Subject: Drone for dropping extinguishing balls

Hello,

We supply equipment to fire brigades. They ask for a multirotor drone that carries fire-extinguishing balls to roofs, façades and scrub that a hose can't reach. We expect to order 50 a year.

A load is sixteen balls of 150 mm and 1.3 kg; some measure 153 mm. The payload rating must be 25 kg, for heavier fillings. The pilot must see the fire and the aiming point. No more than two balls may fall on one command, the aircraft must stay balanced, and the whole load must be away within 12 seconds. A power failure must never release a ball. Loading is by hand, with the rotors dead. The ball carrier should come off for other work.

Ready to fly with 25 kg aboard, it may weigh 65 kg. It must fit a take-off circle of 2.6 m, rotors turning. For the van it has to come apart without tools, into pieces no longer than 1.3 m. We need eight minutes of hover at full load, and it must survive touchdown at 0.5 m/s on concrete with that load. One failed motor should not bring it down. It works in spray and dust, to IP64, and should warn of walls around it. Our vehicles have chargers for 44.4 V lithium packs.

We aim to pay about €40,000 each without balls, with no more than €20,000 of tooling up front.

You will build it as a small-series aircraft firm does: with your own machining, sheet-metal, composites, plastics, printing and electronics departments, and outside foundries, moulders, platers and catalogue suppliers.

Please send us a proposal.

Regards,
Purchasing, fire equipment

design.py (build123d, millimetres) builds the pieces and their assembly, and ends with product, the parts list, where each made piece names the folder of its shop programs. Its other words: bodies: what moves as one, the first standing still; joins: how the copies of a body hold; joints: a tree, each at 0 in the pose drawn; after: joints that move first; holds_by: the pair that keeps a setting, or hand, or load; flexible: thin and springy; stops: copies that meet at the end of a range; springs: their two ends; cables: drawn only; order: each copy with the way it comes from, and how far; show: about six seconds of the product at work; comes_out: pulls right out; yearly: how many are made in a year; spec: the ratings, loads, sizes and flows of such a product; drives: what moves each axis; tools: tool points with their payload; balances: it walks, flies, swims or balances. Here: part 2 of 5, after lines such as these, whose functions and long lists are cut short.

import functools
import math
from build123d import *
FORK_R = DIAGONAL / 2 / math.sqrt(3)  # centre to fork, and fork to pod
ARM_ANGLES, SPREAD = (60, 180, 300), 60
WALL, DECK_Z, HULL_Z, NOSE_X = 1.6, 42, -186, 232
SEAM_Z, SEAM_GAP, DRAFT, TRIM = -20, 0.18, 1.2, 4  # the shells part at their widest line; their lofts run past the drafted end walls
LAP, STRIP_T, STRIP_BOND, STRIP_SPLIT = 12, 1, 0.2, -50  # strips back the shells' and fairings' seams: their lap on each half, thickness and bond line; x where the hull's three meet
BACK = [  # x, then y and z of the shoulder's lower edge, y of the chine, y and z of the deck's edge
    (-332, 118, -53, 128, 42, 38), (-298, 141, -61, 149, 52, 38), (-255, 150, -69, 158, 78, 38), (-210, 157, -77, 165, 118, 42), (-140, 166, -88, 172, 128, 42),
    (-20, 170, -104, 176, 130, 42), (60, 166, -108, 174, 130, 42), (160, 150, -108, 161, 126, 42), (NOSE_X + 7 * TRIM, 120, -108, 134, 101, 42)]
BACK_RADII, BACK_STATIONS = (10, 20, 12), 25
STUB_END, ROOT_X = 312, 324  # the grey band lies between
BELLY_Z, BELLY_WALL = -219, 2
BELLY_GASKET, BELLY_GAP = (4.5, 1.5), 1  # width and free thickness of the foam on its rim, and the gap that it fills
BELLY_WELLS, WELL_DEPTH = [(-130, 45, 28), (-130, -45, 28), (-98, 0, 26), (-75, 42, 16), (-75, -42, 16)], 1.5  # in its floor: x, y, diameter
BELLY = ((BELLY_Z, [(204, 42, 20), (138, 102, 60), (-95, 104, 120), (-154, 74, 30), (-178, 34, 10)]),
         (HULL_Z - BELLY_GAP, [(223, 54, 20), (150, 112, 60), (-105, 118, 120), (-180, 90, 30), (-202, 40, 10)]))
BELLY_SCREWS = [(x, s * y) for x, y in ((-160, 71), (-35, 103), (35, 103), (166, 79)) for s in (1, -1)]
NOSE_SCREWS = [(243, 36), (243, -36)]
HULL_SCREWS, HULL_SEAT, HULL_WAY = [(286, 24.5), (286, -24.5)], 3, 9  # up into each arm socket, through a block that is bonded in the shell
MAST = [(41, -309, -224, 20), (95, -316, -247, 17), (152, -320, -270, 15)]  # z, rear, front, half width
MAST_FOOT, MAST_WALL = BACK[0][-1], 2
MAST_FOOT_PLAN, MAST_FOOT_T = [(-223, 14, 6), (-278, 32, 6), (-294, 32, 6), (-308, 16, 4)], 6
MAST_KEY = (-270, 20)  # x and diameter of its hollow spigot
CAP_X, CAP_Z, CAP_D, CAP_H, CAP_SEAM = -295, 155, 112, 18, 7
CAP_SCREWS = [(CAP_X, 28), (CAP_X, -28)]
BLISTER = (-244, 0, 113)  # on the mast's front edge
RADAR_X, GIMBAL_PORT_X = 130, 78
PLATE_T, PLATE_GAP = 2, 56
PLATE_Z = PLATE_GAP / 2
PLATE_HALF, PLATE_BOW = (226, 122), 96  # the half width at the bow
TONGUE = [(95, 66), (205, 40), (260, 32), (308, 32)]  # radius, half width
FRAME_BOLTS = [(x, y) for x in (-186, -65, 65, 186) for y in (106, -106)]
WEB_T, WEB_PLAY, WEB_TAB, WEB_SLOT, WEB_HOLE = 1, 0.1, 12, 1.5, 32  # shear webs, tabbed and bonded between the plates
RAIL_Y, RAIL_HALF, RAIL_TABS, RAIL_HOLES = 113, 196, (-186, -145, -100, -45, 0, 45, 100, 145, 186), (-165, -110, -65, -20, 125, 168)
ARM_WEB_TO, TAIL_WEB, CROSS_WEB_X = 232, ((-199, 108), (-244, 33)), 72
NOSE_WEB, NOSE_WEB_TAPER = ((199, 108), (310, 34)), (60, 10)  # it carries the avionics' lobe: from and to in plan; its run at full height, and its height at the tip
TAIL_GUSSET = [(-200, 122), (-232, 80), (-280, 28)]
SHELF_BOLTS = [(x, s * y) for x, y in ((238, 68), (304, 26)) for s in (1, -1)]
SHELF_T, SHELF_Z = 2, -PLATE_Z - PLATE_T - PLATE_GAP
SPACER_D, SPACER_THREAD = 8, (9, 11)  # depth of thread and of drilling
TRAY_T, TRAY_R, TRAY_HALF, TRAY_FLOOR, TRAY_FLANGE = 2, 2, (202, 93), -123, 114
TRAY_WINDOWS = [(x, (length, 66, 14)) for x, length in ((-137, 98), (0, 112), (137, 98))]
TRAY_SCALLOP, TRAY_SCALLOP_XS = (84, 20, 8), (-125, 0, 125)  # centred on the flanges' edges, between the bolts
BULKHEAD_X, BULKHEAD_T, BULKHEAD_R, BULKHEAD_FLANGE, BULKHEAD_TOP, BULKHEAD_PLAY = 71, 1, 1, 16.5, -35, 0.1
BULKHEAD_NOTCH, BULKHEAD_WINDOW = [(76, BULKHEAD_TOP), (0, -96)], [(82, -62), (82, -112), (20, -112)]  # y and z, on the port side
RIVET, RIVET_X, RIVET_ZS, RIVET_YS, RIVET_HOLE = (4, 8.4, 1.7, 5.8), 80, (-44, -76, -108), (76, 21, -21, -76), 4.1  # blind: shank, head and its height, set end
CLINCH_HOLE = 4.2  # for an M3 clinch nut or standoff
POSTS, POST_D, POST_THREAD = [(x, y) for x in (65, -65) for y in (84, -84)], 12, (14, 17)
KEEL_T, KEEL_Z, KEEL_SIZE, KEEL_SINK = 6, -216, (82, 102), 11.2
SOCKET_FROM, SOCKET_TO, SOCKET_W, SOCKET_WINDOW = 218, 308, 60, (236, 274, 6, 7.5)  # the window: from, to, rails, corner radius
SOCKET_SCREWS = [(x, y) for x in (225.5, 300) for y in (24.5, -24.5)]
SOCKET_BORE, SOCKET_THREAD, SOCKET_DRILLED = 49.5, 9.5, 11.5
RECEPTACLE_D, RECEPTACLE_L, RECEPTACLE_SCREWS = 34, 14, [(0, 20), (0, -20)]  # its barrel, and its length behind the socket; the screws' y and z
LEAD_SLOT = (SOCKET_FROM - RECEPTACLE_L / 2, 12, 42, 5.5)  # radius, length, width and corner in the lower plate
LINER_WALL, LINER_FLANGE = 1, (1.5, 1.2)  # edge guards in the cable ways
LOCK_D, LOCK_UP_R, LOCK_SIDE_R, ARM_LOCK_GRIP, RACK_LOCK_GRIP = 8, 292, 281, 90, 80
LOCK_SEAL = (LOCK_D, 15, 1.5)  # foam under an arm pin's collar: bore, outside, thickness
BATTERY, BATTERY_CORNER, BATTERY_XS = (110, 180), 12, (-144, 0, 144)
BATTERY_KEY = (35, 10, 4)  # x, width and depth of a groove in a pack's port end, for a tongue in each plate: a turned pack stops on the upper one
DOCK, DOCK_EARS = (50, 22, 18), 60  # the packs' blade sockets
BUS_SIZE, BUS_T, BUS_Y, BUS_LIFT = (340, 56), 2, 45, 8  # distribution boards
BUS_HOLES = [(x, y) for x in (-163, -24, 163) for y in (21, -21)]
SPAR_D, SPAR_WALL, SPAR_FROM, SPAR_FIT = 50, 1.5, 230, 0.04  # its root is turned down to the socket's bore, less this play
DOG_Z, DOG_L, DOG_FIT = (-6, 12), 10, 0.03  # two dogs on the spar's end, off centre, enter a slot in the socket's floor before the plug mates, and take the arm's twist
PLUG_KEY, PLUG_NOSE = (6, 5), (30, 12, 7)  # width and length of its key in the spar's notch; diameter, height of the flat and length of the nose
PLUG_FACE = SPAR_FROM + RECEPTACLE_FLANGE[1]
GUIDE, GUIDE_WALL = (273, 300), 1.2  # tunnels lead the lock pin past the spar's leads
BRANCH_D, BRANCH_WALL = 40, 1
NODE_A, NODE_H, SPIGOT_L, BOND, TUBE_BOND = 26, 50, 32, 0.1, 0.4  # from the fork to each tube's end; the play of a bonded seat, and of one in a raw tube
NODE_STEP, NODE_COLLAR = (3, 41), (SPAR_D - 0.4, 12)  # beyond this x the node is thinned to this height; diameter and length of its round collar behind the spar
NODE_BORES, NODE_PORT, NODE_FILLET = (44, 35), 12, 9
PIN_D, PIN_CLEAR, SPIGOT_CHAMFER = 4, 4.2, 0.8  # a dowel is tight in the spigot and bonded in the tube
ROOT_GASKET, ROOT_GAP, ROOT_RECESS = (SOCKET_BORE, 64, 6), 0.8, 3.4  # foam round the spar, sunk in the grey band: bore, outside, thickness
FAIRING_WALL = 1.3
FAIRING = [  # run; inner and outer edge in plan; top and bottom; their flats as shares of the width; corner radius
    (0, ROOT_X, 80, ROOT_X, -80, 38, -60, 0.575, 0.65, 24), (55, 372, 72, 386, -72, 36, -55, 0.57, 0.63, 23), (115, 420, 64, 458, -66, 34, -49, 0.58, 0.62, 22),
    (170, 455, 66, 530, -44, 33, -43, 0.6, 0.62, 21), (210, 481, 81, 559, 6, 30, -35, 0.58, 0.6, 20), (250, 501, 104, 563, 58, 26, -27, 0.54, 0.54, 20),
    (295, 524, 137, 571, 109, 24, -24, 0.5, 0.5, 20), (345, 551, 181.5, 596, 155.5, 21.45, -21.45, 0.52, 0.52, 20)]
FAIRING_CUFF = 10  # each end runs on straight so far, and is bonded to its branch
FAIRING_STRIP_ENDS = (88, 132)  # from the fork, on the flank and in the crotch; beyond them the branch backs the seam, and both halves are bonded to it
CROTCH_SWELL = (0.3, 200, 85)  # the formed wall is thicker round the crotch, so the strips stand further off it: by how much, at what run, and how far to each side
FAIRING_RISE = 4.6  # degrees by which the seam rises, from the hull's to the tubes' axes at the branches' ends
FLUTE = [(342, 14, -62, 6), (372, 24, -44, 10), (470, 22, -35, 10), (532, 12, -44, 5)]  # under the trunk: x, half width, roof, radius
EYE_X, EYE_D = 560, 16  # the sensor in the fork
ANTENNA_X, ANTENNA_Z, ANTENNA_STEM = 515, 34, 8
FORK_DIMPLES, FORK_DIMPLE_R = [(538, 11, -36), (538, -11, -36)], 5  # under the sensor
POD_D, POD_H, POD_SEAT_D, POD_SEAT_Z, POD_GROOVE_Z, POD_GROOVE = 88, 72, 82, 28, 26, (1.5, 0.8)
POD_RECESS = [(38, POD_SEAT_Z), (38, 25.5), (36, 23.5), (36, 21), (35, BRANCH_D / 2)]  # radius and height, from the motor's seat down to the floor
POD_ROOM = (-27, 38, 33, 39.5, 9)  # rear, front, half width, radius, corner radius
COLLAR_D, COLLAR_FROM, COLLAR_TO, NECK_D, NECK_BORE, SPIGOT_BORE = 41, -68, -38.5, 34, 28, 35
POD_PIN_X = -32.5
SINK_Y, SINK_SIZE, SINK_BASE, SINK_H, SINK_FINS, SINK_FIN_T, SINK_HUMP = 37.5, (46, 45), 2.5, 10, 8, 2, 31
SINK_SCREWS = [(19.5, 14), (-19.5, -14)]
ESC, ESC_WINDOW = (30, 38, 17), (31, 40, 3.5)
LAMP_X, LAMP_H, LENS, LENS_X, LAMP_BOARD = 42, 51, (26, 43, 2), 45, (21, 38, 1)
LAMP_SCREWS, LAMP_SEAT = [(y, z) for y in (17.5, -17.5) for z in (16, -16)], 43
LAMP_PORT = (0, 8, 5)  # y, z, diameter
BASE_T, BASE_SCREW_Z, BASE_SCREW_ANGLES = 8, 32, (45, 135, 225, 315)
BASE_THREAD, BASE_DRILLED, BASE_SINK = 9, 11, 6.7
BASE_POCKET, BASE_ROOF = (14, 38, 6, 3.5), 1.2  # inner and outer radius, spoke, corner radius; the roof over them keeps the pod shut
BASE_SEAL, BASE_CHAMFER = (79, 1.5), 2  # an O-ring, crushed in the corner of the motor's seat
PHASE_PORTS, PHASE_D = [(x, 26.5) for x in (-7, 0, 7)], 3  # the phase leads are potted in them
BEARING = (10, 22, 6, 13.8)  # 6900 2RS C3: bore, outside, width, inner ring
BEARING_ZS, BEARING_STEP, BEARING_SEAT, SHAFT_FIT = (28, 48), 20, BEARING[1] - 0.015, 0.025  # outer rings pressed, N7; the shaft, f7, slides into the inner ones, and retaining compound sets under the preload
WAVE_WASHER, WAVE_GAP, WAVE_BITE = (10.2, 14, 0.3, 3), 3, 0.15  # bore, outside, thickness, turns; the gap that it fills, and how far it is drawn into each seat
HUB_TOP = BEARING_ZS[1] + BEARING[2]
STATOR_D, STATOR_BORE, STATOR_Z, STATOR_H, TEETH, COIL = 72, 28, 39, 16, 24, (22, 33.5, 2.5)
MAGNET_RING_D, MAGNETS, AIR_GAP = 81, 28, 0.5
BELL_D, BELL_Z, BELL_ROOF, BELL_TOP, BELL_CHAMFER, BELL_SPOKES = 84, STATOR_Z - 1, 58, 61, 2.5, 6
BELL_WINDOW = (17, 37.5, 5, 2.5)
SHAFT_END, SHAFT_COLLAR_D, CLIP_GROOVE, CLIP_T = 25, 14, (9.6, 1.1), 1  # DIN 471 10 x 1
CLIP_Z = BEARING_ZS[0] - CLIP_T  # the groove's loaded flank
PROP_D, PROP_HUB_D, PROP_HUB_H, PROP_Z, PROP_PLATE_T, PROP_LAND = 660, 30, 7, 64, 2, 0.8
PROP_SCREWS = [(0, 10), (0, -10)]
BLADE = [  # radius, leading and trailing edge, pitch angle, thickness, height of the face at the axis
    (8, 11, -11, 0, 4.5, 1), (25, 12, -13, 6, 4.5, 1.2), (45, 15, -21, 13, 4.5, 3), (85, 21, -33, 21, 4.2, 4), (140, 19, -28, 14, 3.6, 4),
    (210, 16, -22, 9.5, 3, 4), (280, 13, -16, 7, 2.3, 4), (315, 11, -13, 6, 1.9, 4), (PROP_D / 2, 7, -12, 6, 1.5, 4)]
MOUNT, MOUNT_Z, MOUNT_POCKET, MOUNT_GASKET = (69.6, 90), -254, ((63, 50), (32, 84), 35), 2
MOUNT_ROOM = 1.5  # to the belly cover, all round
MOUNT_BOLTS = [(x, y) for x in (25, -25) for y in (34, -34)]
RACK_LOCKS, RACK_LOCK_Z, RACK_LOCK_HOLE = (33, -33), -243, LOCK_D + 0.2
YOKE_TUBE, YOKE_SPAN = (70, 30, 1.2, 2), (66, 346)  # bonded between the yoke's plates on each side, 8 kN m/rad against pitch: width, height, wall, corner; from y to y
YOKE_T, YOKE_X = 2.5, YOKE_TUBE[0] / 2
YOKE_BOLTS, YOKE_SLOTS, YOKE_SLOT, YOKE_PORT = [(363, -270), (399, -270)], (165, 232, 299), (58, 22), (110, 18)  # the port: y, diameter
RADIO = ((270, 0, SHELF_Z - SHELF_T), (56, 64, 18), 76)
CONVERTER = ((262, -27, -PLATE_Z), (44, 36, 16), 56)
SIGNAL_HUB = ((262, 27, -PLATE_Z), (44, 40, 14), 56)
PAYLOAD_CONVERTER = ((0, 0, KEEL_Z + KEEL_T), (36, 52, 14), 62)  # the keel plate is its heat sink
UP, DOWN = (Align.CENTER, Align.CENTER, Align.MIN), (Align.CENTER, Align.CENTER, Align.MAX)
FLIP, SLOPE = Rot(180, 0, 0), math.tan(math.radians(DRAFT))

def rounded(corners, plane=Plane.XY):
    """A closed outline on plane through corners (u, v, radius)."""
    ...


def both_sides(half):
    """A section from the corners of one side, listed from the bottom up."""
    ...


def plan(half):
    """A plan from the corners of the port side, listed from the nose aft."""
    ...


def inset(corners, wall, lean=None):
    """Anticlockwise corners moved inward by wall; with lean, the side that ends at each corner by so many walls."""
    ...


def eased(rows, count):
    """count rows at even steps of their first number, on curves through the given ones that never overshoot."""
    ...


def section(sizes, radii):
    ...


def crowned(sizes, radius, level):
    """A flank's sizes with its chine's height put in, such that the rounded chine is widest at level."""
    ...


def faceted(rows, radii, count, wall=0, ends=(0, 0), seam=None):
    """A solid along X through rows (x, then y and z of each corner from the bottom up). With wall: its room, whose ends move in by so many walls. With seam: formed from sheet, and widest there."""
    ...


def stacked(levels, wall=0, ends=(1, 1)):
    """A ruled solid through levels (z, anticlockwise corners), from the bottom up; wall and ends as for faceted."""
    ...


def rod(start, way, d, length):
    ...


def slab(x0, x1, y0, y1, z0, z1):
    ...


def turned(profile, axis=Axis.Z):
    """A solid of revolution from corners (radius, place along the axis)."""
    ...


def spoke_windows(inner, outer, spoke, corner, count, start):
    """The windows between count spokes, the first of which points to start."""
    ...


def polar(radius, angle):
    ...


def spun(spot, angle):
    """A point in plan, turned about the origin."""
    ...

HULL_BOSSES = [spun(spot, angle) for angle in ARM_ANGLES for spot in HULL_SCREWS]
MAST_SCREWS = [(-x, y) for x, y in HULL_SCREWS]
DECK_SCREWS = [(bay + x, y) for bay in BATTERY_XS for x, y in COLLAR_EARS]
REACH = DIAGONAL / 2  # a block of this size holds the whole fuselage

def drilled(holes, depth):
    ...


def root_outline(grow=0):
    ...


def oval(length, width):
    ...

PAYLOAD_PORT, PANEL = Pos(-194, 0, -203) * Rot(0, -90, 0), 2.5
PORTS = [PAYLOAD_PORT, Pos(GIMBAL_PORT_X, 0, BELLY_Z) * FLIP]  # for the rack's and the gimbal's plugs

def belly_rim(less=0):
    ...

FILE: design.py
@functools.cache
def belly():
    levels, rim = [(z, plan(half)) for z, half in BELLY], BELLY[1][0]
    with BuildPart() as cover:
        add(stacked(levels))
        ribs = [slab(-3, 3, *sorted((s * 56, s * 130)), BELLY_Z, BELLY_Z + 4) for s in (1, -1)]  # they widen the halves' seam
        add(stacked(levels, BELLY_WALL, (0.8, 0.8)).cut(*ribs, *(rod((x, y, rim), (0, 0, -1), 9.5, 40) for x, y in BELLY_SCREWS)), mode=Mode.SUBTRACT)
        extrude(Face(rounded(belly_rim(BELLY_GASKET[0] + 0.5), Plane.XY.offset(rim))), 2, dir=(0, 0, -1), mode=Mode.SUBTRACT)
        add([rod((x, y, HULL_Z), (0, 0, -1), 9.5, 4) for x, y in BELLY_SCREWS] + [rod((x, y, BELLY_Z), (0, 0, 1), d + 3, WELL_DEPTH + 1.6) for x, y, d in BELLY_WELLS])
        add([rod((x, y, HULL_Z - 4), (0, 0, -1), 6.5, 40) for x, y in BELLY_SCREWS] + [rod((x, y, HULL_Z), (0, 0, -1), 3.4, 5) for x, y in BELLY_SCREWS], mode=Mode.SUBTRACT)
        add([rod((x, y, BELLY_Z), (0, 0, 1), d, WELL_DEPTH) for x, y, d in BELLY_WELLS], mode=Mode.SUBTRACT)
        add([PAYLOAD_PORT * rod((0, 0, -18), (0, 0, 1), 25, 18), PORTS[1] * rod((0, 0, 0), (0, 0, -1), 25, PANEL)])
        add([PAYLOAD_PORT * rod((0, 0, -30), (0, 0, 1), 21, 30 - PANEL), PAYLOAD_PORT * rod((0, 0, 0), (0, 0, 1), 26, 12), *(at * rod((0, 0, -3), (0, 0, 1), 16.2, 4) for at in PORTS)], mode=Mode.SUBTRACT)
        with BuildSketch(Plane.XY.offset(BELLY_Z - 1)):
            RectangleRounded(MOUNT[0] + 2 * MOUNT_ROOM, MOUNT[1] + 2 * MOUNT_ROOM, MOUNT_CORNER + MOUNT_ROOM)
            with Locations((RADAR_X, 0)):
                Circle(18.2)
        extrude(amount=5, mode=Mode.SUBTRACT)
    return cover.part


def make_belly_gasket():
    with BuildPart() as gasket:
        with BuildSketch():
            add(Face(rounded(belly_rim(0.5))))
            add(Face(rounded(belly_rim(BELLY_GASKET[0] + 0.5))), mode=Mode.SUBTRACT)
        extrude(amount=BELLY_GASKET[1], dir=(0, 0, 1))
    return gasket.part


def belly_half(keep):
    """The belly is longer than the printer's room, so it is two halves, bonded behind the yoke."""
    with BuildPart() as half:
        add(belly())
        split(bisect_by=Plane.YZ, keep=keep)
    return half.part


def make_front_belly_cover():
    return belly_half(Keep.TOP)


def make_rear_belly_cover():
    return belly_half(Keep.BOTTOM)


def mast_levels():
    return [(z, [(x1, w * 0.4, 4), (x1 - 18, w, 10), (x0 + 14, w, 10), (x0, w / 2, 4), (x0, -w / 2, 4), (x0 + 14, -w, 10), (x1 - 18, -w, 10), (x1, -w * 0.4, 4)]) for z, x0, x1, w in MAST]


def make_mast():
    """Its foot follows the deck, and is bedded on it in sealant."""
    with BuildPart() as mast:
        add(stacked(mast_levels()))
        add(stacked([(MAST_FOOT + rise, inset(plan(MAST_FOOT_PLAN), less)) for rise, less in ((-1, 0), (MAST_FOOT_T - 2, 0), (MAST_FOOT_T, 2))]))
        add(faceted(BACK, BACK_RADII, BACK_STATIONS, seam=SEAM_Z), mode=Mode.SUBTRACT)
        add(rod((MAST_KEY[0], 0, MAST_FOOT - WALL), (0, 0, 1), MAST_KEY[1], 3))
        add(Solid.extrude(Face(rounded(oval(70, 56), Plane((CAP_X, 0, CAP_Z - 3.5), x_dir=(0, 1, 0), z_dir=(0, 0, 1)))), (0, 0, 3.5)))
        add(Pos(*BLISTER) * turned([(0, 0), (10, 0), (12, -2), (12, -24), (6, -31), (0, -31)]))
        add([stacked(mast_levels(), MAST_WALL, (1.5, 0.1)), Pos(*BLISTER) * turned([(0, -2), (10, -2), (10, -23), (5, -29), (0, -29)])], mode=Mode.SUBTRACT)
        add([rod((MAST_KEY[0], 0, MAST_FOOT - 3), (0, 0, 1), MAST_KEY[1] - 4, 10), rod((CAP_X, 0, CAP_Z), (0, 0, -1), 18, 5)], mode=Mode.SUBTRACT)
        add([rod((x, y, MAST_FOOT - 1), (0, 0, 1), 4.5, MAST_FOOT_T + 1) for x, y in MAST_SCREWS] + [rod((x, y, CAP_Z - 4), (0, 0, 1), 3.4, 5) for x, y in CAP_SCREWS], mode=Mode.SUBTRACT)
    return mast.part


def make_washer(bore, outside, thickness):
    with BuildPart() as washer:
        Cylinder(outside / 2, thickness, align=UP)
        Hole(bore / 2)
    return washer.part


def make_gnss_antenna():
    """The mast's cap: an RTK antenna, receiver and compass in one radome."""
    with BuildPart() as cap:
        Cylinder(CAP_D / 2, CAP_H, align=UP)
        fillet(cap.edges().group_by(Axis.Z)[-1], 10)
        fillet(cap.edges().group_by(Axis.Z)[0], 6)
        add(Pos(0, 0, CAP_SEAM - 0.4) * tube(CAP_D + 1, 1.3, 0.8), mode=Mode.SUBTRACT)
        add([rod((x - CAP_X, y, 0), (0, 0, 1), 3, 8) for x, y in CAP_SCREWS], mode=Mode.SUBTRACT)
    return cap.part


# ---------------------------------------------------------------- centre frame
def web_runs():
    """Each shear web's kind, its start in plan, and its heading."""
    runs = [("cross", (CROSS_WEB_X, 0), 90)]
    for s in (1, -1):
        runs += [("rail", (0, s * RAIL_Y), 0), *((kind, (x0, s * y0), s * math.degrees(math.atan2(y1 - y0, x1 - x0))) for kind, ((x0, y0), (x1, y1)) in (("tail", TAIL_WEB), ("nose", NOSE_WEB)))]
        runs += [(kind, spun((0, s * y), s * ARM_ANGLES[0]), s * ARM_ANGLES[0]) for kind, y in (("long", ARM_WEB_Y), ("short", -ARM_WEB_Y))]
    return [(kind, Pos(*start) * Rot(0, 0, heading)) for kind, start, heading in runs]


def arm_web(y):
    """From just outside the rail to the socket's flank."""
    c, s = polar(1, ARM_ANGLES[0])
    start = math.ceil((RAIL_Y + WEB_T - y * c) / s)
    return (start, ARM_WEB_TO), (start + 9, (start + ARM_WEB_TO) / 2 - 2, ARM_WEB_TO - 14), ()


ARM_WEB_Y, TAIL_WEB_L, NOSE_WEB_L = (SOCKET_W + WEB_T) / 2, round(math.dist(*TAIL_WEB)), round(math.dist(*NOSE_WEB))
WEBS = {"rail": ((-RAIL_HALF, RAIL_HALF), RAIL_TABS, RAIL_HOLES), "cross": ((-RAIL_Y + 1, RAIL_Y - 1), (-96, -48, 0, 48, 96), (-72, -24, 24, 72)),
        "tail": ((0, TAIL_WEB_L), (9, TAIL_WEB_L / 2, TAIL_WEB_L - 9), ()), "nose": ((0, NOSE_WEB_L), (9, NOSE_WEB_TAPER[0] - 10), (NOSE_WEB_TAPER[0] / 2,)),
        "long": arm_web(ARM_WEB_Y), "short": arm_web(-ARM_WEB_Y)}  # ends, tabs and lightening holes, along each
NOSE_WEB_TABS = (92, NOSE_WEB_L - 9)  # under its tapered part, in the lower plate only


def web(kind):
    """Drawn flat: x runs along it, y up."""
    (start, end), tabs, holes = WEBS[kind]
    with BuildPart() as sheet:
        with BuildSketch():
            with Locations(((start + end) / 2, 0)):
                Rectangle(end - start, PLATE_GAP)
            with Locations(*[(x, 0) for x in tabs]):
                RectangleRounded(WEB_TAB, PLATE_GAP + 2 * (PLATE_T - WEB_PLAY), 0.5)
            for x in holes:
                with Locations((x, 0)):
                    Circle(WEB_HOLE / 2, mode=Mode.SUBTRACT)
        extrude(amount=WEB_T)
    return sheet.part


def make_rail_web():
    return web("rail")


def make_cross_web():
    return web("cross")


def make_tail_web():
    return web("tail")


def make_nose_web():
    """Beyond the upper plate it tapers, under the nose's roof."""
    (full, tip), low = NOSE_WEB_TAPER, -PLATE_Z
    with BuildPart() as sheet:
        add(web("nose"))
        with BuildSketch():
            Polygon((full, PLATE_Z), (NOSE_WEB_L, low + tip), (NOSE_WEB_L, PLATE_Z), align=None)
        extrude(amount=WEB_T, mode=Mode.SUBTRACT)
        with BuildSketch():
            with Locations(*[(x, low) for x in NOSE_WEB_TABS]):
                RectangleRounded(WEB_TAB, 2 * (PLATE_T - WEB_PLAY), 0.5)
        extrude(amount=WEB_T)
    return sheet.part


def make_long_arm_web():
    return web("long")


def make_short_arm_web():
    return web("short")


def plate_outline(*lobes):
    """A centre plate: the battery bay's rim, a tongue for each arm, and lobes, each given by its port corners (x, half width)."""
    half_x, half_y = PLATE_HALF
    key_x, key_w, key_depth = BATTERY_KEY
    with BuildSketch() as window:
        RectangleRounded(BATTERY[0] + 1, BATTERY[1] + 1, BATTERY_CORNER + 0.5)
        with Locations((key_x, BATTERY[1] / 2 + 0.5)):
            RectangleRounded(key_w - 1.5, 2 * key_depth, 1.5, mode=Mode.SUBTRACT)
    with BuildSketch() as outline:
        Polygon(*[c[:2] for c in plan([(half_x, PLATE_BOW, 0), (half_x - 30, half_y, 0), *((*spot, 0) for spot in TAIL_GUSSET)])], align=None)
        for angle in ARM_ANGLES:
            Polygon(*[spun(c[:2], angle) for c in plan([(*spot, 0) for spot in reversed(TONGUE)])], align=None)
        for lobe in lobes:
            Polygon(*[c[:2] for c in plan([(*spot, 0) for spot in lobe])], align=None)
        fillet(outline.vertices(), 5)
        with Locations(*[(x, 0) for x in BATTERY_XS]):
            add(window.sketch, mode=Mode.SUBTRACT)
        with Locations(*FRAME_BOLTS, *[spun(spot, a) for a in ARM_ANGLES for spot in SOCKET_SCREWS]):
            Circle(4.5 / 2, mode=Mode.SUBTRACT)
        with Locations(*[place * Pos(x, 0) for kind, place in web_runs() for x in WEBS[kind][1]]):
            SlotOverall(WEB_TAB + WEB_T, WEB_SLOT, mode=Mode.SUBTRACT)
        with Locations((-LOCK_UP_R, 0)):
            Circle(LOCK_D / 2 + 1.5, mode=Mode.SUBTRACT)
        with Locations(*[Rot(0, 0, a) * Pos(258, 0) for a in ARM_ANGLES]):
            RectangleRounded(36, 34, 12, mode=Mode.SUBTRACT)
        with Locations(*[Rot(0, 0, a) * Pos(170, 0) for a in ARM_ANGLES[::2]]):
            Circle(16, mode=Mode.SUBTRACT)
    return outline.sketch


UPPER_TAPS = DECK_SCREWS + NOSE_SCREWS
LOWER_TAPS = [(at[0] + s * pitch / 2, at[1]) for at, _, pitch in (CONVERTER, SIGNAL_HUB) for s in (1, -1)]
RADIO_SCREWS = [(RADIO[0][0], s * RADIO[2] / 2) for s in (1, -1)]
SHELF_PORTS = [Pos(254, s * 57) * Rot(0, 0, 90) for s in (1, -1)]  # cable ways, through the lower plate and the shelf
PLATE_PORTS, PLATE_PORT = [Pos(216, 60), Pos(216, -60), Pos(216, 0), *SHELF_PORTS], (22, 12)


def make_upper_plate():
    with BuildPart() as plate:
        with BuildSketch():
            add(plate_outline([(251, 79), (PLATE_HALF[0], PLATE_BOW), (220, PLATE_BOW)]))
            for spots, d in ((UPPER_TAPS, 2.5), (MAST_SCREWS, 4.5)):
                with Locations(*spots):
                    Circle(d / 2, mode=Mode.SUBTRACT)
        extrude(amount=PLATE_T)
    return plate.part


def make_lower_plate():
    with BuildPart() as plate:
        with BuildSketch():
            add(plate_outline([(316, 36), (PLATE_HALF[0], PLATE_BOW), (220, PLATE_BOW)]))
            with Locations(*[place * Pos(x, 0) for kind, place in web_runs() if kind == "nose" for x in NOSE_WEB_TABS]):
                SlotOverall(WEB_TAB + WEB_T, WEB_SLOT, mode=Mode.SUBTRACT)
            with Locations(*[Rot(0, 0, a) * Pos(LEAD_SLOT[0], 0) for a in ARM_ANGLES]):
                RectangleRounded(*LEAD_SLOT[1:], mode=Mode.SUBTRACT)
            with Locations(*PLATE_PORTS):
                SlotOverall(*PLATE_PORT, rotation=90, mode=Mode.SUBTRACT)
            with Locations(*SHELF_BOLTS, *HULL_BOSSES):
                Circle(4.5 / 2, mode=Mode.SUBTRACT)
            with Locations(*LOWER_TAPS):
                Circle(2.5 / 2, mode=Mode.SUBTRACT)
        extrude(amount=PLATE_T)
    return plate.part


def liner(hole, thickness):
    """A flanged edge guard for a hole in a plate that stands on z = 0."""
    with BuildPart() as guard:
        for grow, height in ((-BOND, thickness), (LINER_FLANGE[0], -LINER_FLANGE[1])):
            with BuildSketch():
                offset(hole, grow)
                offset(hole, -BOND - LINER_WALL, mode=Mode.SUBTRACT)
            extrude(amount=height)
    return guard.part


def make_lead_liner():
    return liner(RectangleRounded(*LEAD_SLOT[1:]), PLATE_T)


def make_port_liner():
    return liner(SlotOverall(*PLATE_PORT, rotation=90), PLATE_T)


def make_yoke_liner():
    return liner(Circle(YOKE_PORT[1] / 2), YOKE_T + YOKE_TUBE[2])


def make_avionics_shelf():
    with BuildPart() as shelf:
        with BuildSketch():
            add(Face(rounded(plan([(312, 33, 6), (298, 50, 6), (246, 76, 6), (231, 76, 6)]))))
            with Locations(*SHELF_PORTS):
                SlotOverall(*PLATE_PORT, rotation=90, mode=Mode.SUBTRACT)
            with Locations(*SHELF_BOLTS):
                Circle(4.5 / 2, mode=Mode.SUBTRACT)
            with Locations(*RADIO_SCREWS):
                Circle(CLINCH_HOLE / 2, mode=Mode.SUBTRACT)
        extrude(amount=SHELF_T)
    return shelf.part


def tube(d, wall, length):
    return turned([(d / 2 - wall, 0), (d / 2, 0), (d / 2, length), (d / 2 - wall, length)])


def pillar(d, length, thread, core, depths):
    """Bar, tapped at both ends."""
    with BuildPart() as bar:
        add(turned([(0, 0), (d / 2 - 0.5, 0), (d / 2, 0.5), (d / 2, length / 2), (0, length / 2)]))
        add(tapped((0, 0, 0), (0, 0, 1), thread, depths[0], core, depths[1]), mode=Mode.SUBTRACT)
        mirror(about=Plane.XY.offset(length / 2))
    return bar.part


def make_frame_spacer():
    return pillar(SPACER_D, PLATE_GAP, 4, 3.3, SPACER_THREAD)


TRAY_TOP = -PLATE_Z - PLATE_T
TRAY_WINDOW_Z = (TRAY_TOP + TRAY_FLOOR) / 2
BUS_STANDS = [(x, s * BUS_Y + y) for s in (1, -1) for x, y in BUS_HOLES]
DOCK_SCREWS = [(x + s * DOCK_EARS / 2, 0) for x in BATTERY_XS for s in (1, -1)]
WALL_RIVETS, FLOOR_RIVETS = ([(s * RIVET_X, place) for s in (1, -1) for place in places] for places in (RIVET_ZS, RIVET_YS))
TRAY_DRAINS, TRAY_DRAIN = [(72, 0), (-72, 0)], (68, 24, 10)  # on the centre line, between the boards


def make_battery_tray():
    inner, outer = TRAY_HALF[1], TRAY_HALF[1] + TRAY_T
    with BuildPart() as tray:
        with BuildSketch(Plane.YZ) as hat:
            half = [(outer, TRAY_FLOOR - TRAY_T), (outer, TRAY_TOP - TRAY_T), (TRAY_FLANGE, TRAY_TOP - TRAY_T), (TRAY_FLANGE, TRAY_TOP), (inner, TRAY_TOP), (inner, TRAY_FLOOR)]
            Polygon(*half, *[(-y, z) for y, z in reversed(half)], align=None)
            for corners, radius in (((half[1], half[5]), TRAY_R), ((half[0], half[4]), TRAY_R + TRAY_T)):
                fillet([v for v in hat.vertices() if (round(abs(v.X), 3), round(v.Y, 3)) in corners], radius)
        extrude(amount=TRAY_HALF[0], both=True)
        with BuildSketch(Plane.XZ):
            for x, size in TRAY_WINDOWS:
                with Locations((x, TRAY_WINDOW_Z)):
                    RectangleRounded(*size)
            with Locations(*WALL_RIVETS):
                Circle(RIVET_HOLE / 2)
        extrude(amount=outer + 1, both=True, mode=Mode.SUBTRACT)
        with BuildSketch(Plane.XY.offset(TRAY_FLOOR - TRAY_T)):
            add(tray_floor_holes())
        extrude(amount=TRAY_T, mode=Mode.SUBTRACT)
        with BuildSketch(Plane.XY.offset(TRAY_TOP)):
            with Locations(*[(x, s * TRAY_FLANGE) for x in TRAY_SCALLOP_XS for s in (1, -1)]):
                RectangleRounded(*TRAY_SCALLOP)
            with Locations(*FRAME_BOLTS):
                Circle(4.5 / 2)
        extrude(amount=-TRAY_T, mode=Mode.SUBTRACT)
    return tray.part


def tray_floor_holes():
    with BuildSketch() as holes:
        with Locations(*[(x, 0) for x in BATTERY_XS]):
            RectangleRounded(DOCK[0] - 4, DOCK[1] - 4, 2)
        with Locations(*TRAY_DRAINS):
            RectangleRounded(*TRAY_DRAIN)
        for spots, d in ((POSTS, 5.5), (BUS_STANDS + DOCK_SCREWS, CLINCH_HOLE), (FLOOR_RIVETS, RIVET_HOLE)):
            with Locations(*spots):
                Circle(d / 2)
    return holes.sketch


BULKHEAD_HALF, BULKHEAD_BEND = TRAY_HALF[1] - BULKHEAD_PLAY, BULKHEAD_R + BULKHEAD_T
BULKHEAD_SIDE, BULKHEAD_FOOT = (TRAY_FLOOR + 8, BULKHEAD_TOP), 84  # z of the side flanges' ends, and the floor flange's half length


def bulkhead_web():
    """Flat, between its bends: x runs across the aircraft, y up. Its lower corners clear the tray's bends and the posts' screws."""
    half, low = BULKHEAD_HALF - BULKHEAD_BEND, TRAY_FLOOR + BULKHEAD_BEND
    side = [(BULKHEAD_FOOT, low), (BULKHEAD_FOOT, low + 2), (half - 2, BULKHEAD_SIDE[0]), (half, BULKHEAD_SIDE[0]), (half, BULKHEAD_TOP), BULKHEAD_NOTCH[0]]
    with BuildSketch() as sheet:
        Polygon(*side, BULKHEAD_NOTCH[1], *[(-y, z) for y, z in reversed(side)], align=None)
        fillet([v for v in sheet.vertices() if abs(v.X) < 1], 12)
        for s in (1, -1):
            add(Face(rounded([(s * y, z, 5) for y, z in BULKHEAD_WINDOW[::-s]])), mode=Mode.SUBTRACT)
    return sheet.sketch


def make_tray_bulkhead():
    """Drawn lying, its three flanges up."""
    flanges = [(Plane((0, TRAY_FLOOR, 0), x_dir=(0, 1, 0), z_dir=(1, 0, 0)), BULKHEAD_FOOT, RIVET_YS),
               *((Plane((s * BULKHEAD_HALF, sum(BULKHEAD_SIDE) / 2, 0), x_dir=(-s, 0, 0), z_dir=(0, s, 0)), (BULKHEAD_SIDE[1] - BULKHEAD_SIDE[0]) / 2, [s * (z - sum(BULKHEAD_SIDE) / 2) for z in RIVET_ZS]) for s in (1, -1))]
    with BuildPart() as bulkhead:
        extrude(bulkhead_web(), BULKHEAD_T, dir=(0, 0, 1))
        for plane, half, rivets in flanges:
            with BuildSketch(plane):
                with Locations((BULKHEAD_BEND, BULKHEAD_BEND)):
                    Circle(BULKHEAD_BEND)
                    Circle(BULKHEAD_R, mode=Mode.SUBTRACT)
                Rectangle(BULKHEAD_BEND, BULKHEAD_BEND, align=Align.MIN, mode=Mode.INTERSECT)
                with Locations((0, BULKHEAD_BEND)):
                    Rectangle(BULKHEAD_T, BULKHEAD_FLANGE - BULKHEAD_BEND, align=Align.MIN)
            extrude(amount=half, both=True)
            add([plane.location * rod((0, RIVET_X - BULKHEAD_X, along), (1, 0, 0), RIVET_HOLE, BULKHEAD_T) for along in rivets], mode=Mode.SUBTRACT)
    return bulkhead.part


POST_L = TRAY_FLOOR - TRAY_T - KEEL_Z - KEEL_T


def make_keel_post():
    return pillar(POST_D, POST_L, 5, 4.2, POST_THREAD)


KEEL_TAPS = [(0, s * PAYLOAD_CONVERTER[2] / 2) for s in (1, -1)]


def make_keel_plate():
    """An X from the belly mount to the posts, which stand wide against pitch."""
    (x, y), (half_x, half_y) = POSTS[0], (size / 2 for size in KEEL_SIZE)
    corner = [(half_x, 30, 10), (x + 14, y, 9), (x, y + 14, 9), (14, half_y, 10)]
    with BuildPart() as plate:
        with BuildSketch():
            add(Face(rounded(plan([*corner, *((-u, v, r) for u, v, r in reversed(corner))]))))
            RectangleRounded(52, 48, 10, mode=Mode.SUBTRACT)
            for spots, d in ((POSTS, 5.5), (MOUNT_BOLTS, 6.6), (KEEL_TAPS, 2.5)):
                with Locations(*spots):
                    Circle(d / 2, mode=Mode.SUBTRACT)
        extrude(amount=KEEL_T)
        with Locations(*[Pos(x, y) * FLIP for x, y in POSTS]):
            CounterSinkHole(5.5 / 2, KEEL_SINK / 2, counter_sink_angle=90)
    return plate.part


def tapped(at, way, d, depth, core, drilled):
    """A blind tapped hole with the tap drill's point."""
    return Plane(at, z_dir=way).location * turned([(0, 0), (d / 2, 0), (d / 2, depth), (core / 2, depth), (core / 2, drilled), (0, drilled + 0.18 * core)])


MOUNT_H, MOUNT_CORNER, MOUNT_THREAD, MOUNT_DRILLED = KEEL_Z - MOUNT_Z, 4, 13, 16


def mount_pocket():
    with BuildSketch() as pocket:
        for size in MOUNT_POCKET[:2]:
            Rectangle(*size)
        fillet(pocket.vertices(), 7.5)
    return pocket.sketch

def make_belly_mount():
    """Pocketed from below, so that its top shuts the belly."""
    with BuildPart() as mount:
        with BuildSketch():
            RectangleRounded(*MOUNT, MOUNT_CORNER)
        extrude(amount=-MOUNT_H)
        chamfer(mount.edges().group_by(Axis.Z)[0], 1)
        extrude(mount_pocket().moved(Pos(0, 0, -MOUNT_H)), MOUNT_POCKET[2], mode=Mode.SUBTRACT)
        add([tapped((x, y, 0), (0, 0, -1), 6, MOUNT_THREAD, 5, MOUNT_DRILLED) for x, y in MOUNT_BOLTS], mode=Mode.SUBTRACT)
        add([rod((-MOUNT[0] / 2, y, RACK_LOCK_Z - KEEL_Z), (1, 0, 0), RACK_LOCK_HOLE, MOUNT[0]) for y in RACK_LOCKS], mode=Mode.SUBTRACT)
    return mount.part


def make_mount_gasket():
    with BuildPart() as gasket:
        with BuildSketch():
            RectangleRounded(KEEL_SIZE[0] - 1, KEEL_SIZE[1] - 1, MOUNT_CORNER + 5)
            RectangleRounded(*MOUNT, MOUNT_CORNER, mode=Mode.SUBTRACT)
        extrude(amount=MOUNT_GASKET)
    return gasket.part


def socket_window(across):
    start, end, rail, corner = SOCKET_WINDOW
    with BuildSketch() as window:
        with Locations(((start + end) / 2, 0)):
            RectangleRounded(end - start, across - 2 * rail, corner)
    return window.sketch


def make_arm_socket():
    r = SOCKET_BORE / 2
    with BuildPart() as socket:
        add(slab(SOCKET_FROM, SOCKET_TO, -SOCKET_W / 2, SOCKET_W / 2, -PLATE_Z, PLATE_Z))
        add(turned([(0, SOCKET_FROM), (RECEPTACLE_D / 2, SOCKET_FROM), (RECEPTACLE_D / 2, SPAR_FROM), (r, SPAR_FROM), (r, SOCKET_TO - 1), (r + 1, SOCKET_TO), (0, SOCKET_TO)], Axis.X), mode=Mode.SUBTRACT)
        for plane, across in ((Plane.XZ, PLATE_GAP), (Plane.XY, SOCKET_W)):
            extrude(plane * socket_window(across), SOCKET_W, both=True, mode=Mode.SUBTRACT)
        add([*lock_holes(), slab(SOCKET_FROM, SPAR_FROM + 0.5, -SOCKET_W, SOCKET_W, *DOG_Z)], mode=Mode.SUBTRACT)
        add([tapped((x, y, s * PLATE_Z), (0, 0, -s), 4, SOCKET_THREAD, 3.3, SOCKET_DRILLED) for s in (1, -1) for x, y in SOCKET_SCREWS + HULL_SCREWS], mode=Mode.SUBTRACT)
        add([rod((SOCKET_FROM, y, z), (1, 0, 0), 3, SPAR_FROM - SOCKET_FROM) for y, z in RECEPTACLE_SCREWS], mode=Mode.SUBTRACT)
    return socket.part


def lock_holes():
    """Any arm fits any socket: the tail's pin goes in from below, the front ones from the side."""
    return [rod((LOCK_UP_R, 0, -40), (0, 0, 1), LOCK_D + 0.1, 80), rod((LOCK_SIDE_R, -40, 0), (0, 1, 0), LOCK_D + 0.1, 80)]


def make_distribution_board():
    with BuildPart() as board:
        with BuildSketch():
            RectangleRounded(*BUS_SIZE, 3)
            with Locations(*BUS_HOLES):
                Circle(3.2 / 2, mode=Mode.SUBTRACT)
        extrude(amount=BUS_T)
    return board.part


# ---------------------------------------------------------------- arms, here tubes under fairings
SPAR_TO = FORK_R - NODE_A
NODE_PIN = NODE_A + SPIGOT_L / 2
BRANCH_L = FORK_R + COLLAR_FROM - NODE_A


def spar_root():
    """The turned end that slides in the socket, from the dogs' tips: radius, x."""
    fit, tip = (SOCKET_BORE - SPAR_FIT) / 2, SPAR_FROM - DOG_L
    return [(fit - 0.5, tip), (fit, tip + 0.5), (fit, ROOT_X), (SPAR_D / 2, ROOT_X + 0.5)]


def dog_flanks():
    """In x and z: the way round each side of the dogs, from their tips, over a lead-in, to the tube's end."""
    tip = SPAR_FROM - DOG_L
    return [[(tip - 1, z - 2 * s), (tip + 1, z), (SPAR_FROM, z), (SPAR_FROM, s * (SPAR_D / 2 + 1))] for z, s in ((DOG_Z[0] + DOG_FIT / 2, -1), (DOG_Z[1] - DOG_FIT / 2, 1))]


def make_spar():
    inner = SPAR_D / 2 - SPAR_WALL
    with BuildPart() as spar:
        add(turned([(inner, SPAR_FROM - DOG_L), *spar_root(), (SPAR_D / 2, SPAR_TO), (inner, SPAR_TO)], Axis.X))
        with BuildSketch(Plane.XZ):
            for flank in dog_flanks():
                Polygon(*flank, (flank[0][0], flank[-1][1]), align=None)
        extrude(amount=SPAR_D, both=True, mode=Mode.SUBTRACT)
        add(slab(SPAR_FROM, PLUG_FACE + PLUG_KEY[1], -PLUG_KEY[0] / 2, PLUG_KEY[0] / 2, 0, SPAR_D), mode=Mode.SUBTRACT)
        add([*lock_holes(), rod((FORK_R - NODE_PIN, 0, -30), (0, 0, 1), PIN_CLEAR, 60)], mode=Mode.SUBTRACT)
    return spar.part


def make_lead_guide():
    """Bonded into the spar with a pin through each tunnel; the leads pass in its four corners."""
    (start, end), d = GUIDE, SPAR_D - 2 * SPAR_WALL - TUBE_BOND
    tunnels = lambda size: [rod((LOCK_UP_R, 0, -d), (0, 0, 1), size, 2 * d), rod((LOCK_SIDE_R, -d, 0), (0, 1, 0), size, 2 * d)]
    with BuildPart() as guide:
        add([Pos(start, 0, 0) * Rot(0, 90, 0) * tube(d, GUIDE_WALL, end - start), *tunnels(LOCK_D + 0.8 + 2 * GUIDE_WALL)])
        add(rod((start, 0, 0), (1, 0, 0), d, end - start), mode=Mode.INTERSECT)
        add(tunnels(LOCK_D + 0.8), mode=Mode.SUBTRACT)
    return guide.part


def make_branch():
    with BuildPart() as branch:
        add(Rot(0, 90, 0) * tube(BRANCH_D, BRANCH_WALL, BRANCH_L))
        add([rod((x, 0, -30), (0, 0, 1), PIN_CLEAR, 60) for x in (SPIGOT_L / 2, BRANCH_L - SPIGOT_L / 2)], mode=Mode.SUBTRACT)
    return branch.part


NODE_LEGS = [(180, SPAR_D - 2 * SPAR_WALL - TUBE_BOND, NODE_BORES[0]), *((s * SPREAD, BRANCH_D - 2 * BRANCH_WALL - TUBE_BOND, NODE_BORES[1]) for s in (1, -1))]


def node_plan(length):
    """A Y whose legs are as wide as their tubes."""
    with BuildSketch() as outline:
        for angle, d in ((180, SPAR_D), (SPREAD, BRANCH_D), (-SPREAD, BRANCH_D)):
            Polygon(*[spun(spot, angle) for spot in ((0, -d / 2), (length, -d / 2), (length, d / 2), (0, d / 2))], align=None)
        fillet([v for v in outline.vertices() if Vector(v).length < 30], NODE_FILLET)
    return outline.sketch


def make_fork_node():
    with BuildPart() as node:
        extrude(node_plan(NODE_A), NODE_H / 2, both=True)
        end = NODE_A + SPIGOT_L
        add([slab(NODE_STEP[0], end, -end, end, *sorted((s * NODE_STEP[1] / 2, s * NODE_H))) for s in (1, -1)], mode=Mode.SUBTRACT)
        add(Pos(-NODE_A, 0, 0) * Rot(0, 90, 0) * tube(NODE_COLLAR[0] + 24, 12, NODE_COLLAR[1]), mode=Mode.SUBTRACT)
        for angle, d, _ in NODE_LEGS:
            add(Rot(0, 0, angle) * turned([(0, NODE_A), (d / 2, NODE_A), (d / 2, end - SPIGOT_CHAMFER), (d / 2 - SPIGOT_CHAMFER, end), (0, end)], Axis.X))
        for angle, _, bore in NODE_LEGS:
            add([Rot(0, 0, angle) * cut for cut in (rod((0, 0, 0), (1, 0, 0), bore, end), rod((NODE_PIN, 0, -30), (0, 0, 1), PIN_D, 60))], mode=Mode.SUBTRACT)
        add(rod((-1, 0, 0), (1, 0, 0), NODE_PORT, 2 * NODE_A), mode=Mode.SUBTRACT)
    return node.part


BAND_T, BAND_RIM, BAND_FLOOR = ROOT_X - STUB_END - ROOT_GAP, 2, 1.6
GASKET_SEAT = Pos(0, 0, ROOT_RECESS + SEAM_Z * SLOPE) * Rot(-DRAFT, 0, 0)


def band_pocket():
    with BuildSketch() as pocket:
        add(Face(rounded(root_outline(-BAND_RIM))))
        Circle(SPAR_D / 2 + BAND_RIM + 0.5, mode=Mode.SUBTRACT)
    return pocket.sketch


def make_root_band():
    """Its gasket's seat leans as the hull's wall does."""
    with BuildPart() as band:
        extrude(Face(rounded(root_outline())), BAND_T, dir=(0, 0, 1))
        extrude(band_pocket().moved(Pos(0, 0, BAND_FLOOR)), BAND_T, dir=(0, 0, 1), mode=Mode.SUBTRACT)
        Cylinder(ROOT_GASKET[1] / 2 + 2.5, ROOT_RECESS + BAND_FLOOR, align=UP)
        add(GASKET_SEAT * rod((0, 0, 0), (0, 0, -1), ROOT_GASKET[1] + 1, ROOT_GASKET[2]), mode=Mode.SUBTRACT)
        Hole((SOCKET_BORE + BOND) / 2)
    return band.part


def make_root_gasket():
    return make_washer(*ROOT_GASKET)


def make_lock_seal():
    return make_washer(*LOCK_SEAL)


def fairing_seam(x):
    return SEAM_Z + (x - ROOT_X) * math.tan(math.radians(FAIRING_RISE))


def under_seam():
    side = [*((x, -250, fairing_seam(x)) for x in (270, 650)), (650, -250, -120), (270, -250, -120)]
    return Solid.extrude(Face(Wire.make_polygon(side)), (0, 500, 0))


def fork_side(wall, swell=0):
    """The forked fairing's port half as one solid, or with wall its room, open at both ends: sections that fan from the trunk round to a branch."""
    rows = eased(FAIRING, 13)
    if wall:
        rows[0] = [u + (u - v) * 0.01 for u, v in zip(*rows[:2])]
    outlines = []
    for run, ax, ay, bx, by, top, low, top_flat, low_flat, r in rows:
        a, b, more = Vector(ax, ay), Vector(bx, by), swell * max(0, 1 - ((run - CROTCH_SWELL[1]) / CROTCH_SWELL[2]) ** 2)
        half, across = (a - b).length / 2, (a - b).normalized()
        inner, outer = (section(crowned((half * low_flat, low, half, half * top_flat, top), r, fairing_seam(x)), (r - 2, r, r - 2)) for x in (ax, bx))
        outlines.append(rounded(inset(inner[:3] + outer[3:], wall + more), Plane((a + b) / 2, x_dir=across, z_dir=across.cross(Vector(0, 0, 1)))))
    with BuildPart() as side:
        add([Solid.make_loft(outlines), Solid.extrude(Face(outlines[-1]), polar(FAIRING_CUFF + wall, SPREAD))])
        add(slab(0, REACH, 0, REACH, -REACH, REACH), mode=Mode.INTERSECT)
    return side.part


def fork(wall):
    """Both halves, with the antenna's seat, the flute and the dimples."""
    side = fork_side(wall)
    flute = Solid.make_loft([rounded(inset(both_sides([(w + 10, -80, 2), (w, roof, r)]), -wall), Plane.YZ.offset(x)) for x, w, roof, r in FLUTE], ruled=True)
    with BuildPart() as body:
        add([side, side.mirror(Plane.XZ)])
        with Locations((ANTENNA_X, 0, ANTENNA_Z - wall)):
            Cone(18 - wall / 3, 10 - wall / 3, 6, align=DOWN)
        add(flute, mode=Mode.SUBTRACT)
        with Locations(*FORK_DIMPLES):
            Sphere(FORK_DIMPLE_R + wall, mode=Mode.SUBTRACT)
    return body.part


def fairing_holes():
    """For the sensor and the antenna: place (z outward) and diameter."""
    return [(Pos(EYE_X - 8, 0, 0) * Rot(0, 90, 0), EYE_D), (Pos(ANTENNA_X, 0, ANTENNA_Z), ANTENNA_STEM + BOND)]


@functools.cache
def fairing():
    with BuildPart() as skin:
        add(fork(0))
        add(fork(FAIRING_WALL), mode=Mode.SUBTRACT)
        add([*drilled(fairing_holes(), 10), slab(0, ROOT_X + 1.5 * BOND, -REACH, REACH, -REACH, REACH)], mode=Mode.SUBTRACT)
    return skin.part


def make_upper_fairing():
    with BuildPart() as half:
        add(fairing())
        add(under_seam(), mode=Mode.SUBTRACT)
    return half.part


def make_lower_fairing():
    with BuildPart() as half:
        add(fairing())
        add(under_seam(), mode=Mode.INTERSECT)
    return half.part


@functools.cache
def fairing_strips():
    """The bands inside the fairings' seam, on the port side: along the flank, and in the crotch."""
    with BuildPart() as strips:
        add(Pos(0, 0, LAP) * under_seam())
        add([Pos(0, 0, -LAP) * under_seam(), *drilled(fairing_holes(), 10), slab(0, ROOT_X + 1, -REACH, REACH, -REACH, REACH)], mode=Mode.SUBTRACT)
        add([Pos(FORK_R, 0, 0) * Rot(0, 0, SPREAD) * slab(end, REACH, *sorted((0, s * REACH)), -REACH, REACH) for end, s in zip(FAIRING_STRIP_ENDS, (1, -1))], mode=Mode.SUBTRACT)
        add(fork_side(FAIRING_WALL + STRIP_BOND, CROTCH_SWELL[0]), mode=Mode.INTERSECT)
        add(fork_side(FAIRING_WALL + STRIP_BOND + STRIP_T, CROTCH_SWELL[0]), mode=Mode.SUBTRACT)
    return strips.solids().sort_by(lambda strip: min(corner.X for corner in strip.vertices()))


def make_left_fairing_strip():
    with BuildPart() as strip:
        add(fairing_strips()[0])
    return strip.part


def make_right_fairing_strip():
    with BuildPart() as strip:
        add(fairing_strips()[0].mirror(Plane.XZ))
    return strip.part


def make_crotch_strip():
    with BuildPart() as strip:
        add(fairing_strips()[1])
        mirror(about=Plane.XZ)
    return strip.part


def make_sensor_hood():
    """The red hood over a front fork's sensor."""
    with BuildPart() as hood:
        add(faceted([(0, 13, -14, 20, 0, 13, 14), (14, 12, -13, 18, 0, 12, 13), (26, 9, -11, 14, 0, 9, 11)], (4, 5, 4), 4))
        add([rod((0, 0, 0), (1, 0, 0), 20 + 2 * BOND, 12), rod((0, 0, 0), (1, 0, 0), 17, 27)], mode=Mode.SUBTRACT)
    return hood.part


# ---------------------------------------------------------------- pods
def pod_room():
    rear, front, half, radius, corner = POD_ROOM
    with BuildSketch() as room:
        with Locations(((rear + front) / 2, 0)):
            RectangleRounded(front - rear, 2 * half, corner)
        Circle(radius, mode=Mode.INTERSECT)
        fillet([v for v in room.vertices() if v.X > 0], corner)
    return room.sketch


def make_pod_barrel():
    r, top, (width, depth) = POD_D / 2, POD_H / 2, POD_GROOVE
    with BuildPart() as barrel:
        add(turned([(0, 0), (r, 0), (r, POD_GROOVE_Z), (r - depth, POD_GROOVE_Z), (r - depth, POD_GROOVE_Z + width), (r, POD_GROOVE_Z + width), (r, top - 0.5), (r - 0.5, top),
                    (POD_SEAT_D / 2 + 0.5, top), (POD_SEAT_D / 2, top - 0.5), (POD_SEAT_D / 2, POD_SEAT_Z), *POD_RECESS, (0, POD_RECESS[-1][1])]))
        for angle in BASE_SCREW_ANGLES:
            add(Rot(0, 0, angle) * Pos(r, 0, BASE_SCREW_Z) * turned([(0, 0.1), (BASE_SINK / 2 + 0.1, 0.1), (1.7, 1.7 - BASE_SINK / 2), (1.7, -4), (0, -4)], Axis.X), mode=Mode.SUBTRACT)
        mirror(about=Plane.XY)
        extrude(pod_room(), top, both=True, mode=Mode.SUBTRACT)
        for side in SINK_SEATS:
            add(side * slab(-r, r, -SINK_SIZE[1] / 2 - 0.5, SINK_SIZE[1] / 2 + 0.5, 0, 10), mode=Mode.SUBTRACT)
            with BuildSketch(Plane(side)):
                RectangleRounded(*ESC_WINDOW)
                with Locations(*SINK_SCREWS):
                    Circle(2.5 / 2)
            extrude(amount=-7, mode=Mode.SUBTRACT)
        add(slab(LAMP_X, r, -r, r, -LAMP_H / 2 - 0.5, LAMP_H / 2 + 0.5), mode=Mode.SUBTRACT)
        add([rod((r, y, z), (-1, 0, 0), 2.5, 12) for y, z in LAMP_SCREWS] + [rod((r, *LAMP_PORT[:2]), (-1, 0, 0), LAMP_PORT[2], 12)], mode=Mode.SUBTRACT)
        add([rod((COLLAR_TO, 0, 0), (-1, 0, 0), COLLAR_D + 1, 10), rod((-r, 0, 0), (1, 0, 0), NECK_D, 22), rod((POD_PIN_X, 0, -top), (0, 0, 1), PIN_D, POD_H)], mode=Mode.SUBTRACT)
    return barrel.part


SINK_SEATS = [turn * Pos(0, SINK_Y, 0) * Rot(-90, 0, 0) for turn in (Rot(0, 0, 0), FLIP)]  # the first cools the upper motor's controller


def spigot_profile():
    """The pod spigot's outside (radius, x), from the branch to the pod."""
    start, end, fit, neck = COLLAR_FROM - SPIGOT_L, POD_ROOM[0] - 0.5, (BRANCH_D - 2 * BRANCH_WALL - TUBE_BOND) / 2, (NECK_D - BOND / 2) / 2
    return [(fit - SPIGOT_CHAMFER, start), (fit, start + SPIGOT_CHAMFER), (fit, COLLAR_FROM), (COLLAR_D / 2 - 0.5, COLLAR_FROM), (COLLAR_D / 2, COLLAR_FROM + 0.5),
            (COLLAR_D / 2, COLLAR_TO), (neck, COLLAR_TO), (neck, end - SPIGOT_CHAMFER), (neck - SPIGOT_CHAMFER, end)]


SPIGOT_STEP, SPIGOT_PINS = COLLAR_TO - 4, (COLLAR_FROM - SPIGOT_L / 2, POD_PIN_X)


def make_pod_spigot():
    outside = spigot_profile()
    with BuildPart() as spigot:
        add(turned([*outside, (NECK_BORE / 2, outside[-1][1]), (NECK_BORE / 2, SPIGOT_STEP), (SPIGOT_BORE / 2, SPIGOT_STEP - 4), (SPIGOT_BORE / 2, outside[0][1])], Axis.X))
        add([rod((x, 0, -30), (0, 0, 1), PIN_D, 60) for x in SPIGOT_PINS], mode=Mode.SUBTRACT)
    return spigot.part


def sink_section():
    """The extrusion's section: across the fins, and up from the base."""
    half, pitch = SINK_SIZE[1] / 2, (SINK_SIZE[1] - SINK_FIN_T) / (SINK_FINS - 1)
    comb = [spot for k in range(SINK_FINS) for y in [half - k * pitch] for spot in ((y, SINK_BASE), (y, SINK_H), (y - SINK_FIN_T, SINK_H), (y - SINK_FIN_T, SINK_BASE))]
    return [(-half, 0), (half, 0), *comb[1:-1]]


SINK_CHAMFER = 4


def make_heat_sink():
    half, hump = SINK_SIZE[0] / 2, SINK_HUMP / 2
    with BuildPart() as sink:
        with BuildSketch(Plane.YZ):
            Polygon(*sink_section(), align=None)
        extrude(amount=half, both=True)
        with BuildSketch(Plane.XZ):
            side = [(half, 0), (half, SINK_BASE), (hump, SINK_BASE), (hump, SINK_H - SINK_CHAMFER), (hump - SINK_CHAMFER, SINK_H)]
            Polygon(*side, *[(-x, z) for x, z in reversed(side)], align=None)
        extrude(amount=half, both=True, mode=Mode.INTERSECT)
        with Locations(*SINK_SCREWS):
            Hole(2.9 / 2)
    return sink.part


def make_lamp_housing():
    with BuildPart() as housing:
        with BuildSketch():
            Polygon(*[c[:2] for c in plan([(LENS_X + LENS[2], 14, 0), (LENS_X + 1, 14.8, 0), (LAMP_SEAT, 14.8, 0), (LAMP_SEAT, 20.5, 0), (41, 22, 0), (30, 22, 0)])], align=None)
            with BuildSketch(mode=Mode.SUBTRACT):
                Circle(POD_D / 2)
                split(bisect_by=Plane.YZ.offset(LAMP_X), keep=Keep.BOTTOM)
        extrude(amount=LAMP_H / 2, both=True)
        for x, size in ((LENS_X, (LENS[0] + 0.3, LENS[1] + 0.3, 3.1)), (LAMP_X - 1, (LAMP_BOARD[0] + 0.6, LAMP_BOARD[1] + 0.6, 2))):
            with BuildSketch(Plane.YZ.offset(x)):
                RectangleRounded(*size)
            extrude(amount=8, mode=Mode.SUBTRACT)
        add([rod((35, y, z), (1, 0, 0), 2.9, 12) for y, z in LAMP_SCREWS], mode=Mode.SUBTRACT)
    return housing.part


def make_lens():
    with BuildPart() as lens:
        with BuildSketch():
            RectangleRounded(*LENS[:2], 3)
        extrude(amount=LENS[2])
    return lens.part


def make_lamp_board():
    with BuildPart() as board:
        with BuildSketch():
            RectangleRounded(*LAMP_BOARD[:2], 2)
        extrude(amount=LAMP_BOARD[2])
    return board.part


# ---------------------------------------------------------------- motors and propellers
BASE_D, BASE_TOP, STATOR_SHOULDER = POD_SEAT_D - 0.05, POD_SEAT_Z + BASE_T, 33


def base_outside():
    hub = (STATOR_BORE - 0.04) / 2
    return [(BASE_D / 2 - BASE_CHAMFER, POD_SEAT_Z), (BASE_D / 2, POD_SEAT_Z + BASE_CHAMFER), (BASE_D / 2, BASE_TOP), (STATOR_SHOULDER / 2, BASE_TOP), (STATOR_SHOULDER / 2, STATOR_Z),
            (hub, STATOR_Z), (hub, HUB_TOP - 0.5), (hub - 0.5, HUB_TOP)]


def base_inside():
    seat, low = BEARING_SEAT / 2, BEARING_ZS[0] + BEARING[2]
    return [(seat + 0.4, HUB_TOP), (seat, HUB_TOP - 0.4), (seat, BEARING_ZS[1]), (BEARING_STEP / 2, BEARING_ZS[1]), (BEARING_STEP / 2, low), (seat, low), (seat, POD_SEAT_Z + 0.4), (seat + 0.4, POD_SEAT_Z)]


def base_pockets():
    return spoke_windows(*BASE_POCKET, len(BASE_SCREW_ANGLES), BASE_SCREW_ANGLES[0])


def make_motor_base():
    with BuildPart() as base:
        add(turned(base_outside() + base_inside()))
        extrude(base_pockets(), BASE_TOP - BASE_ROOF, dir=(0, 0, 1), mode=Mode.SUBTRACT)
        with Locations(*PHASE_PORTS):
            Hole(PHASE_D / 2)
        add([Rot(0, 0, a) * tapped((BASE_D / 2, 0, BASE_SCREW_Z), (-1, 0, 0), 3, BASE_THREAD, 2.5, BASE_DRILLED) for a in BASE_SCREW_ANGLES], mode=Mode.SUBTRACT)
    return base.part


def bell_outside():
    return [(BELL_D / 2, BELL_Z), (BELL_D / 2, BELL_TOP - BELL_CHAMFER), (BELL_D / 2 - BELL_CHAMFER, BELL_TOP), (PROP_HUB_D / 2, BELL_TOP), (PROP_HUB_D / 2, PROP_Z)]


def bell_inside():
    seat = MAGNET_RING_D / 2
    return [(BEARING[0] / 2, BELL_ROOF), (seat - 1.5, BELL_ROOF), (seat - 1.5, STATOR_Z + STATOR_H), (seat, STATOR_Z + STATOR_H), (seat, BELL_Z + 0.4), (seat + 0.4, BELL_Z)]


def bell_windows():
    return spoke_windows(*BELL_WINDOW, BELL_SPOKES, 0)


def make_motor_bell():
    with BuildPart() as bell:
        add(turned([*bell_outside(), (BEARING[0] / 2, PROP_Z), *bell_inside()]))
        extrude(bell_windows().moved(Pos(0, 0, BELL_ROOF)), BELL_TOP - BELL_ROOF, dir=(0, 0, 1), mode=Mode.SUBTRACT)
        with Locations(*PROP_SCREWS):
            Hole(3 / 2)
    return bell.part


SHAFT_TOP, SHAFT_PRESS, SHAFT_THREAD, SHAFT_DRILLED = PROP_Z + PROP_HUB_H - 0.3, 0.03, 10, 12.5
SHAFT_BORE, SHAFT_COLLAR_Z = (7, 27), HUB_TOP + WAVE_GAP  # the bore lightens it from the circlip's end


def shaft_profile():
    """From the circlip's end up: the bearings' seat, a collar over the wave washer, a press fit in the bell, and the propeller's pilot."""
    r, press, pilot, groove = (BEARING[0] - SHAFT_FIT) / 2, (BEARING[0] + SHAFT_PRESS) / 2, (BEARING[0] - 0.1) / 2, CLIP_Z + CLIP_GROOVE[1]
    return [(r - 0.5, SHAFT_END), (r, SHAFT_END + 0.5), (r, CLIP_Z), (CLIP_GROOVE[0] / 2, CLIP_Z), (CLIP_GROOVE[0] / 2, groove), (r, groove), (r, SHAFT_COLLAR_Z),
            (SHAFT_COLLAR_D / 2, SHAFT_COLLAR_Z), (SHAFT_COLLAR_D / 2, BELL_ROOF), (press, BELL_ROOF), (press, PROP_Z - 0.6), (pilot, PROP_Z), (pilot, SHAFT_TOP - 0.5), (pilot - 0.5, SHAFT_TOP)]


def make_motor_shaft():
    with BuildPart() as shaft:
        r, floor = SHAFT_BORE[0] / 2, SHAFT_END + SHAFT_BORE[1]
        add(turned([(0, floor + 0.36 * r), (r, floor), (r, SHAFT_END), *shaft_profile(), (0, SHAFT_TOP)]))
        add(tapped((0, 0, SHAFT_TOP), (0, 0, -1), 4, SHAFT_THREAD, 3.3, SHAFT_DRILLED), mode=Mode.SUBTRACT)
    return shaft.part


def blade_stations(hand):
    """Radius, then y and z of the face at the leading and the trailing edge, and thickness. A hand of 1 turns anticlockwise, seen from above."""
    return [(r, hand * lead, z + lead * math.tan(math.radians(pitch)), hand * trail, z + trail * math.tan(math.radians(pitch)), thick) for r, lead, trail, pitch, thick, z in eased(BLADE, 24)]
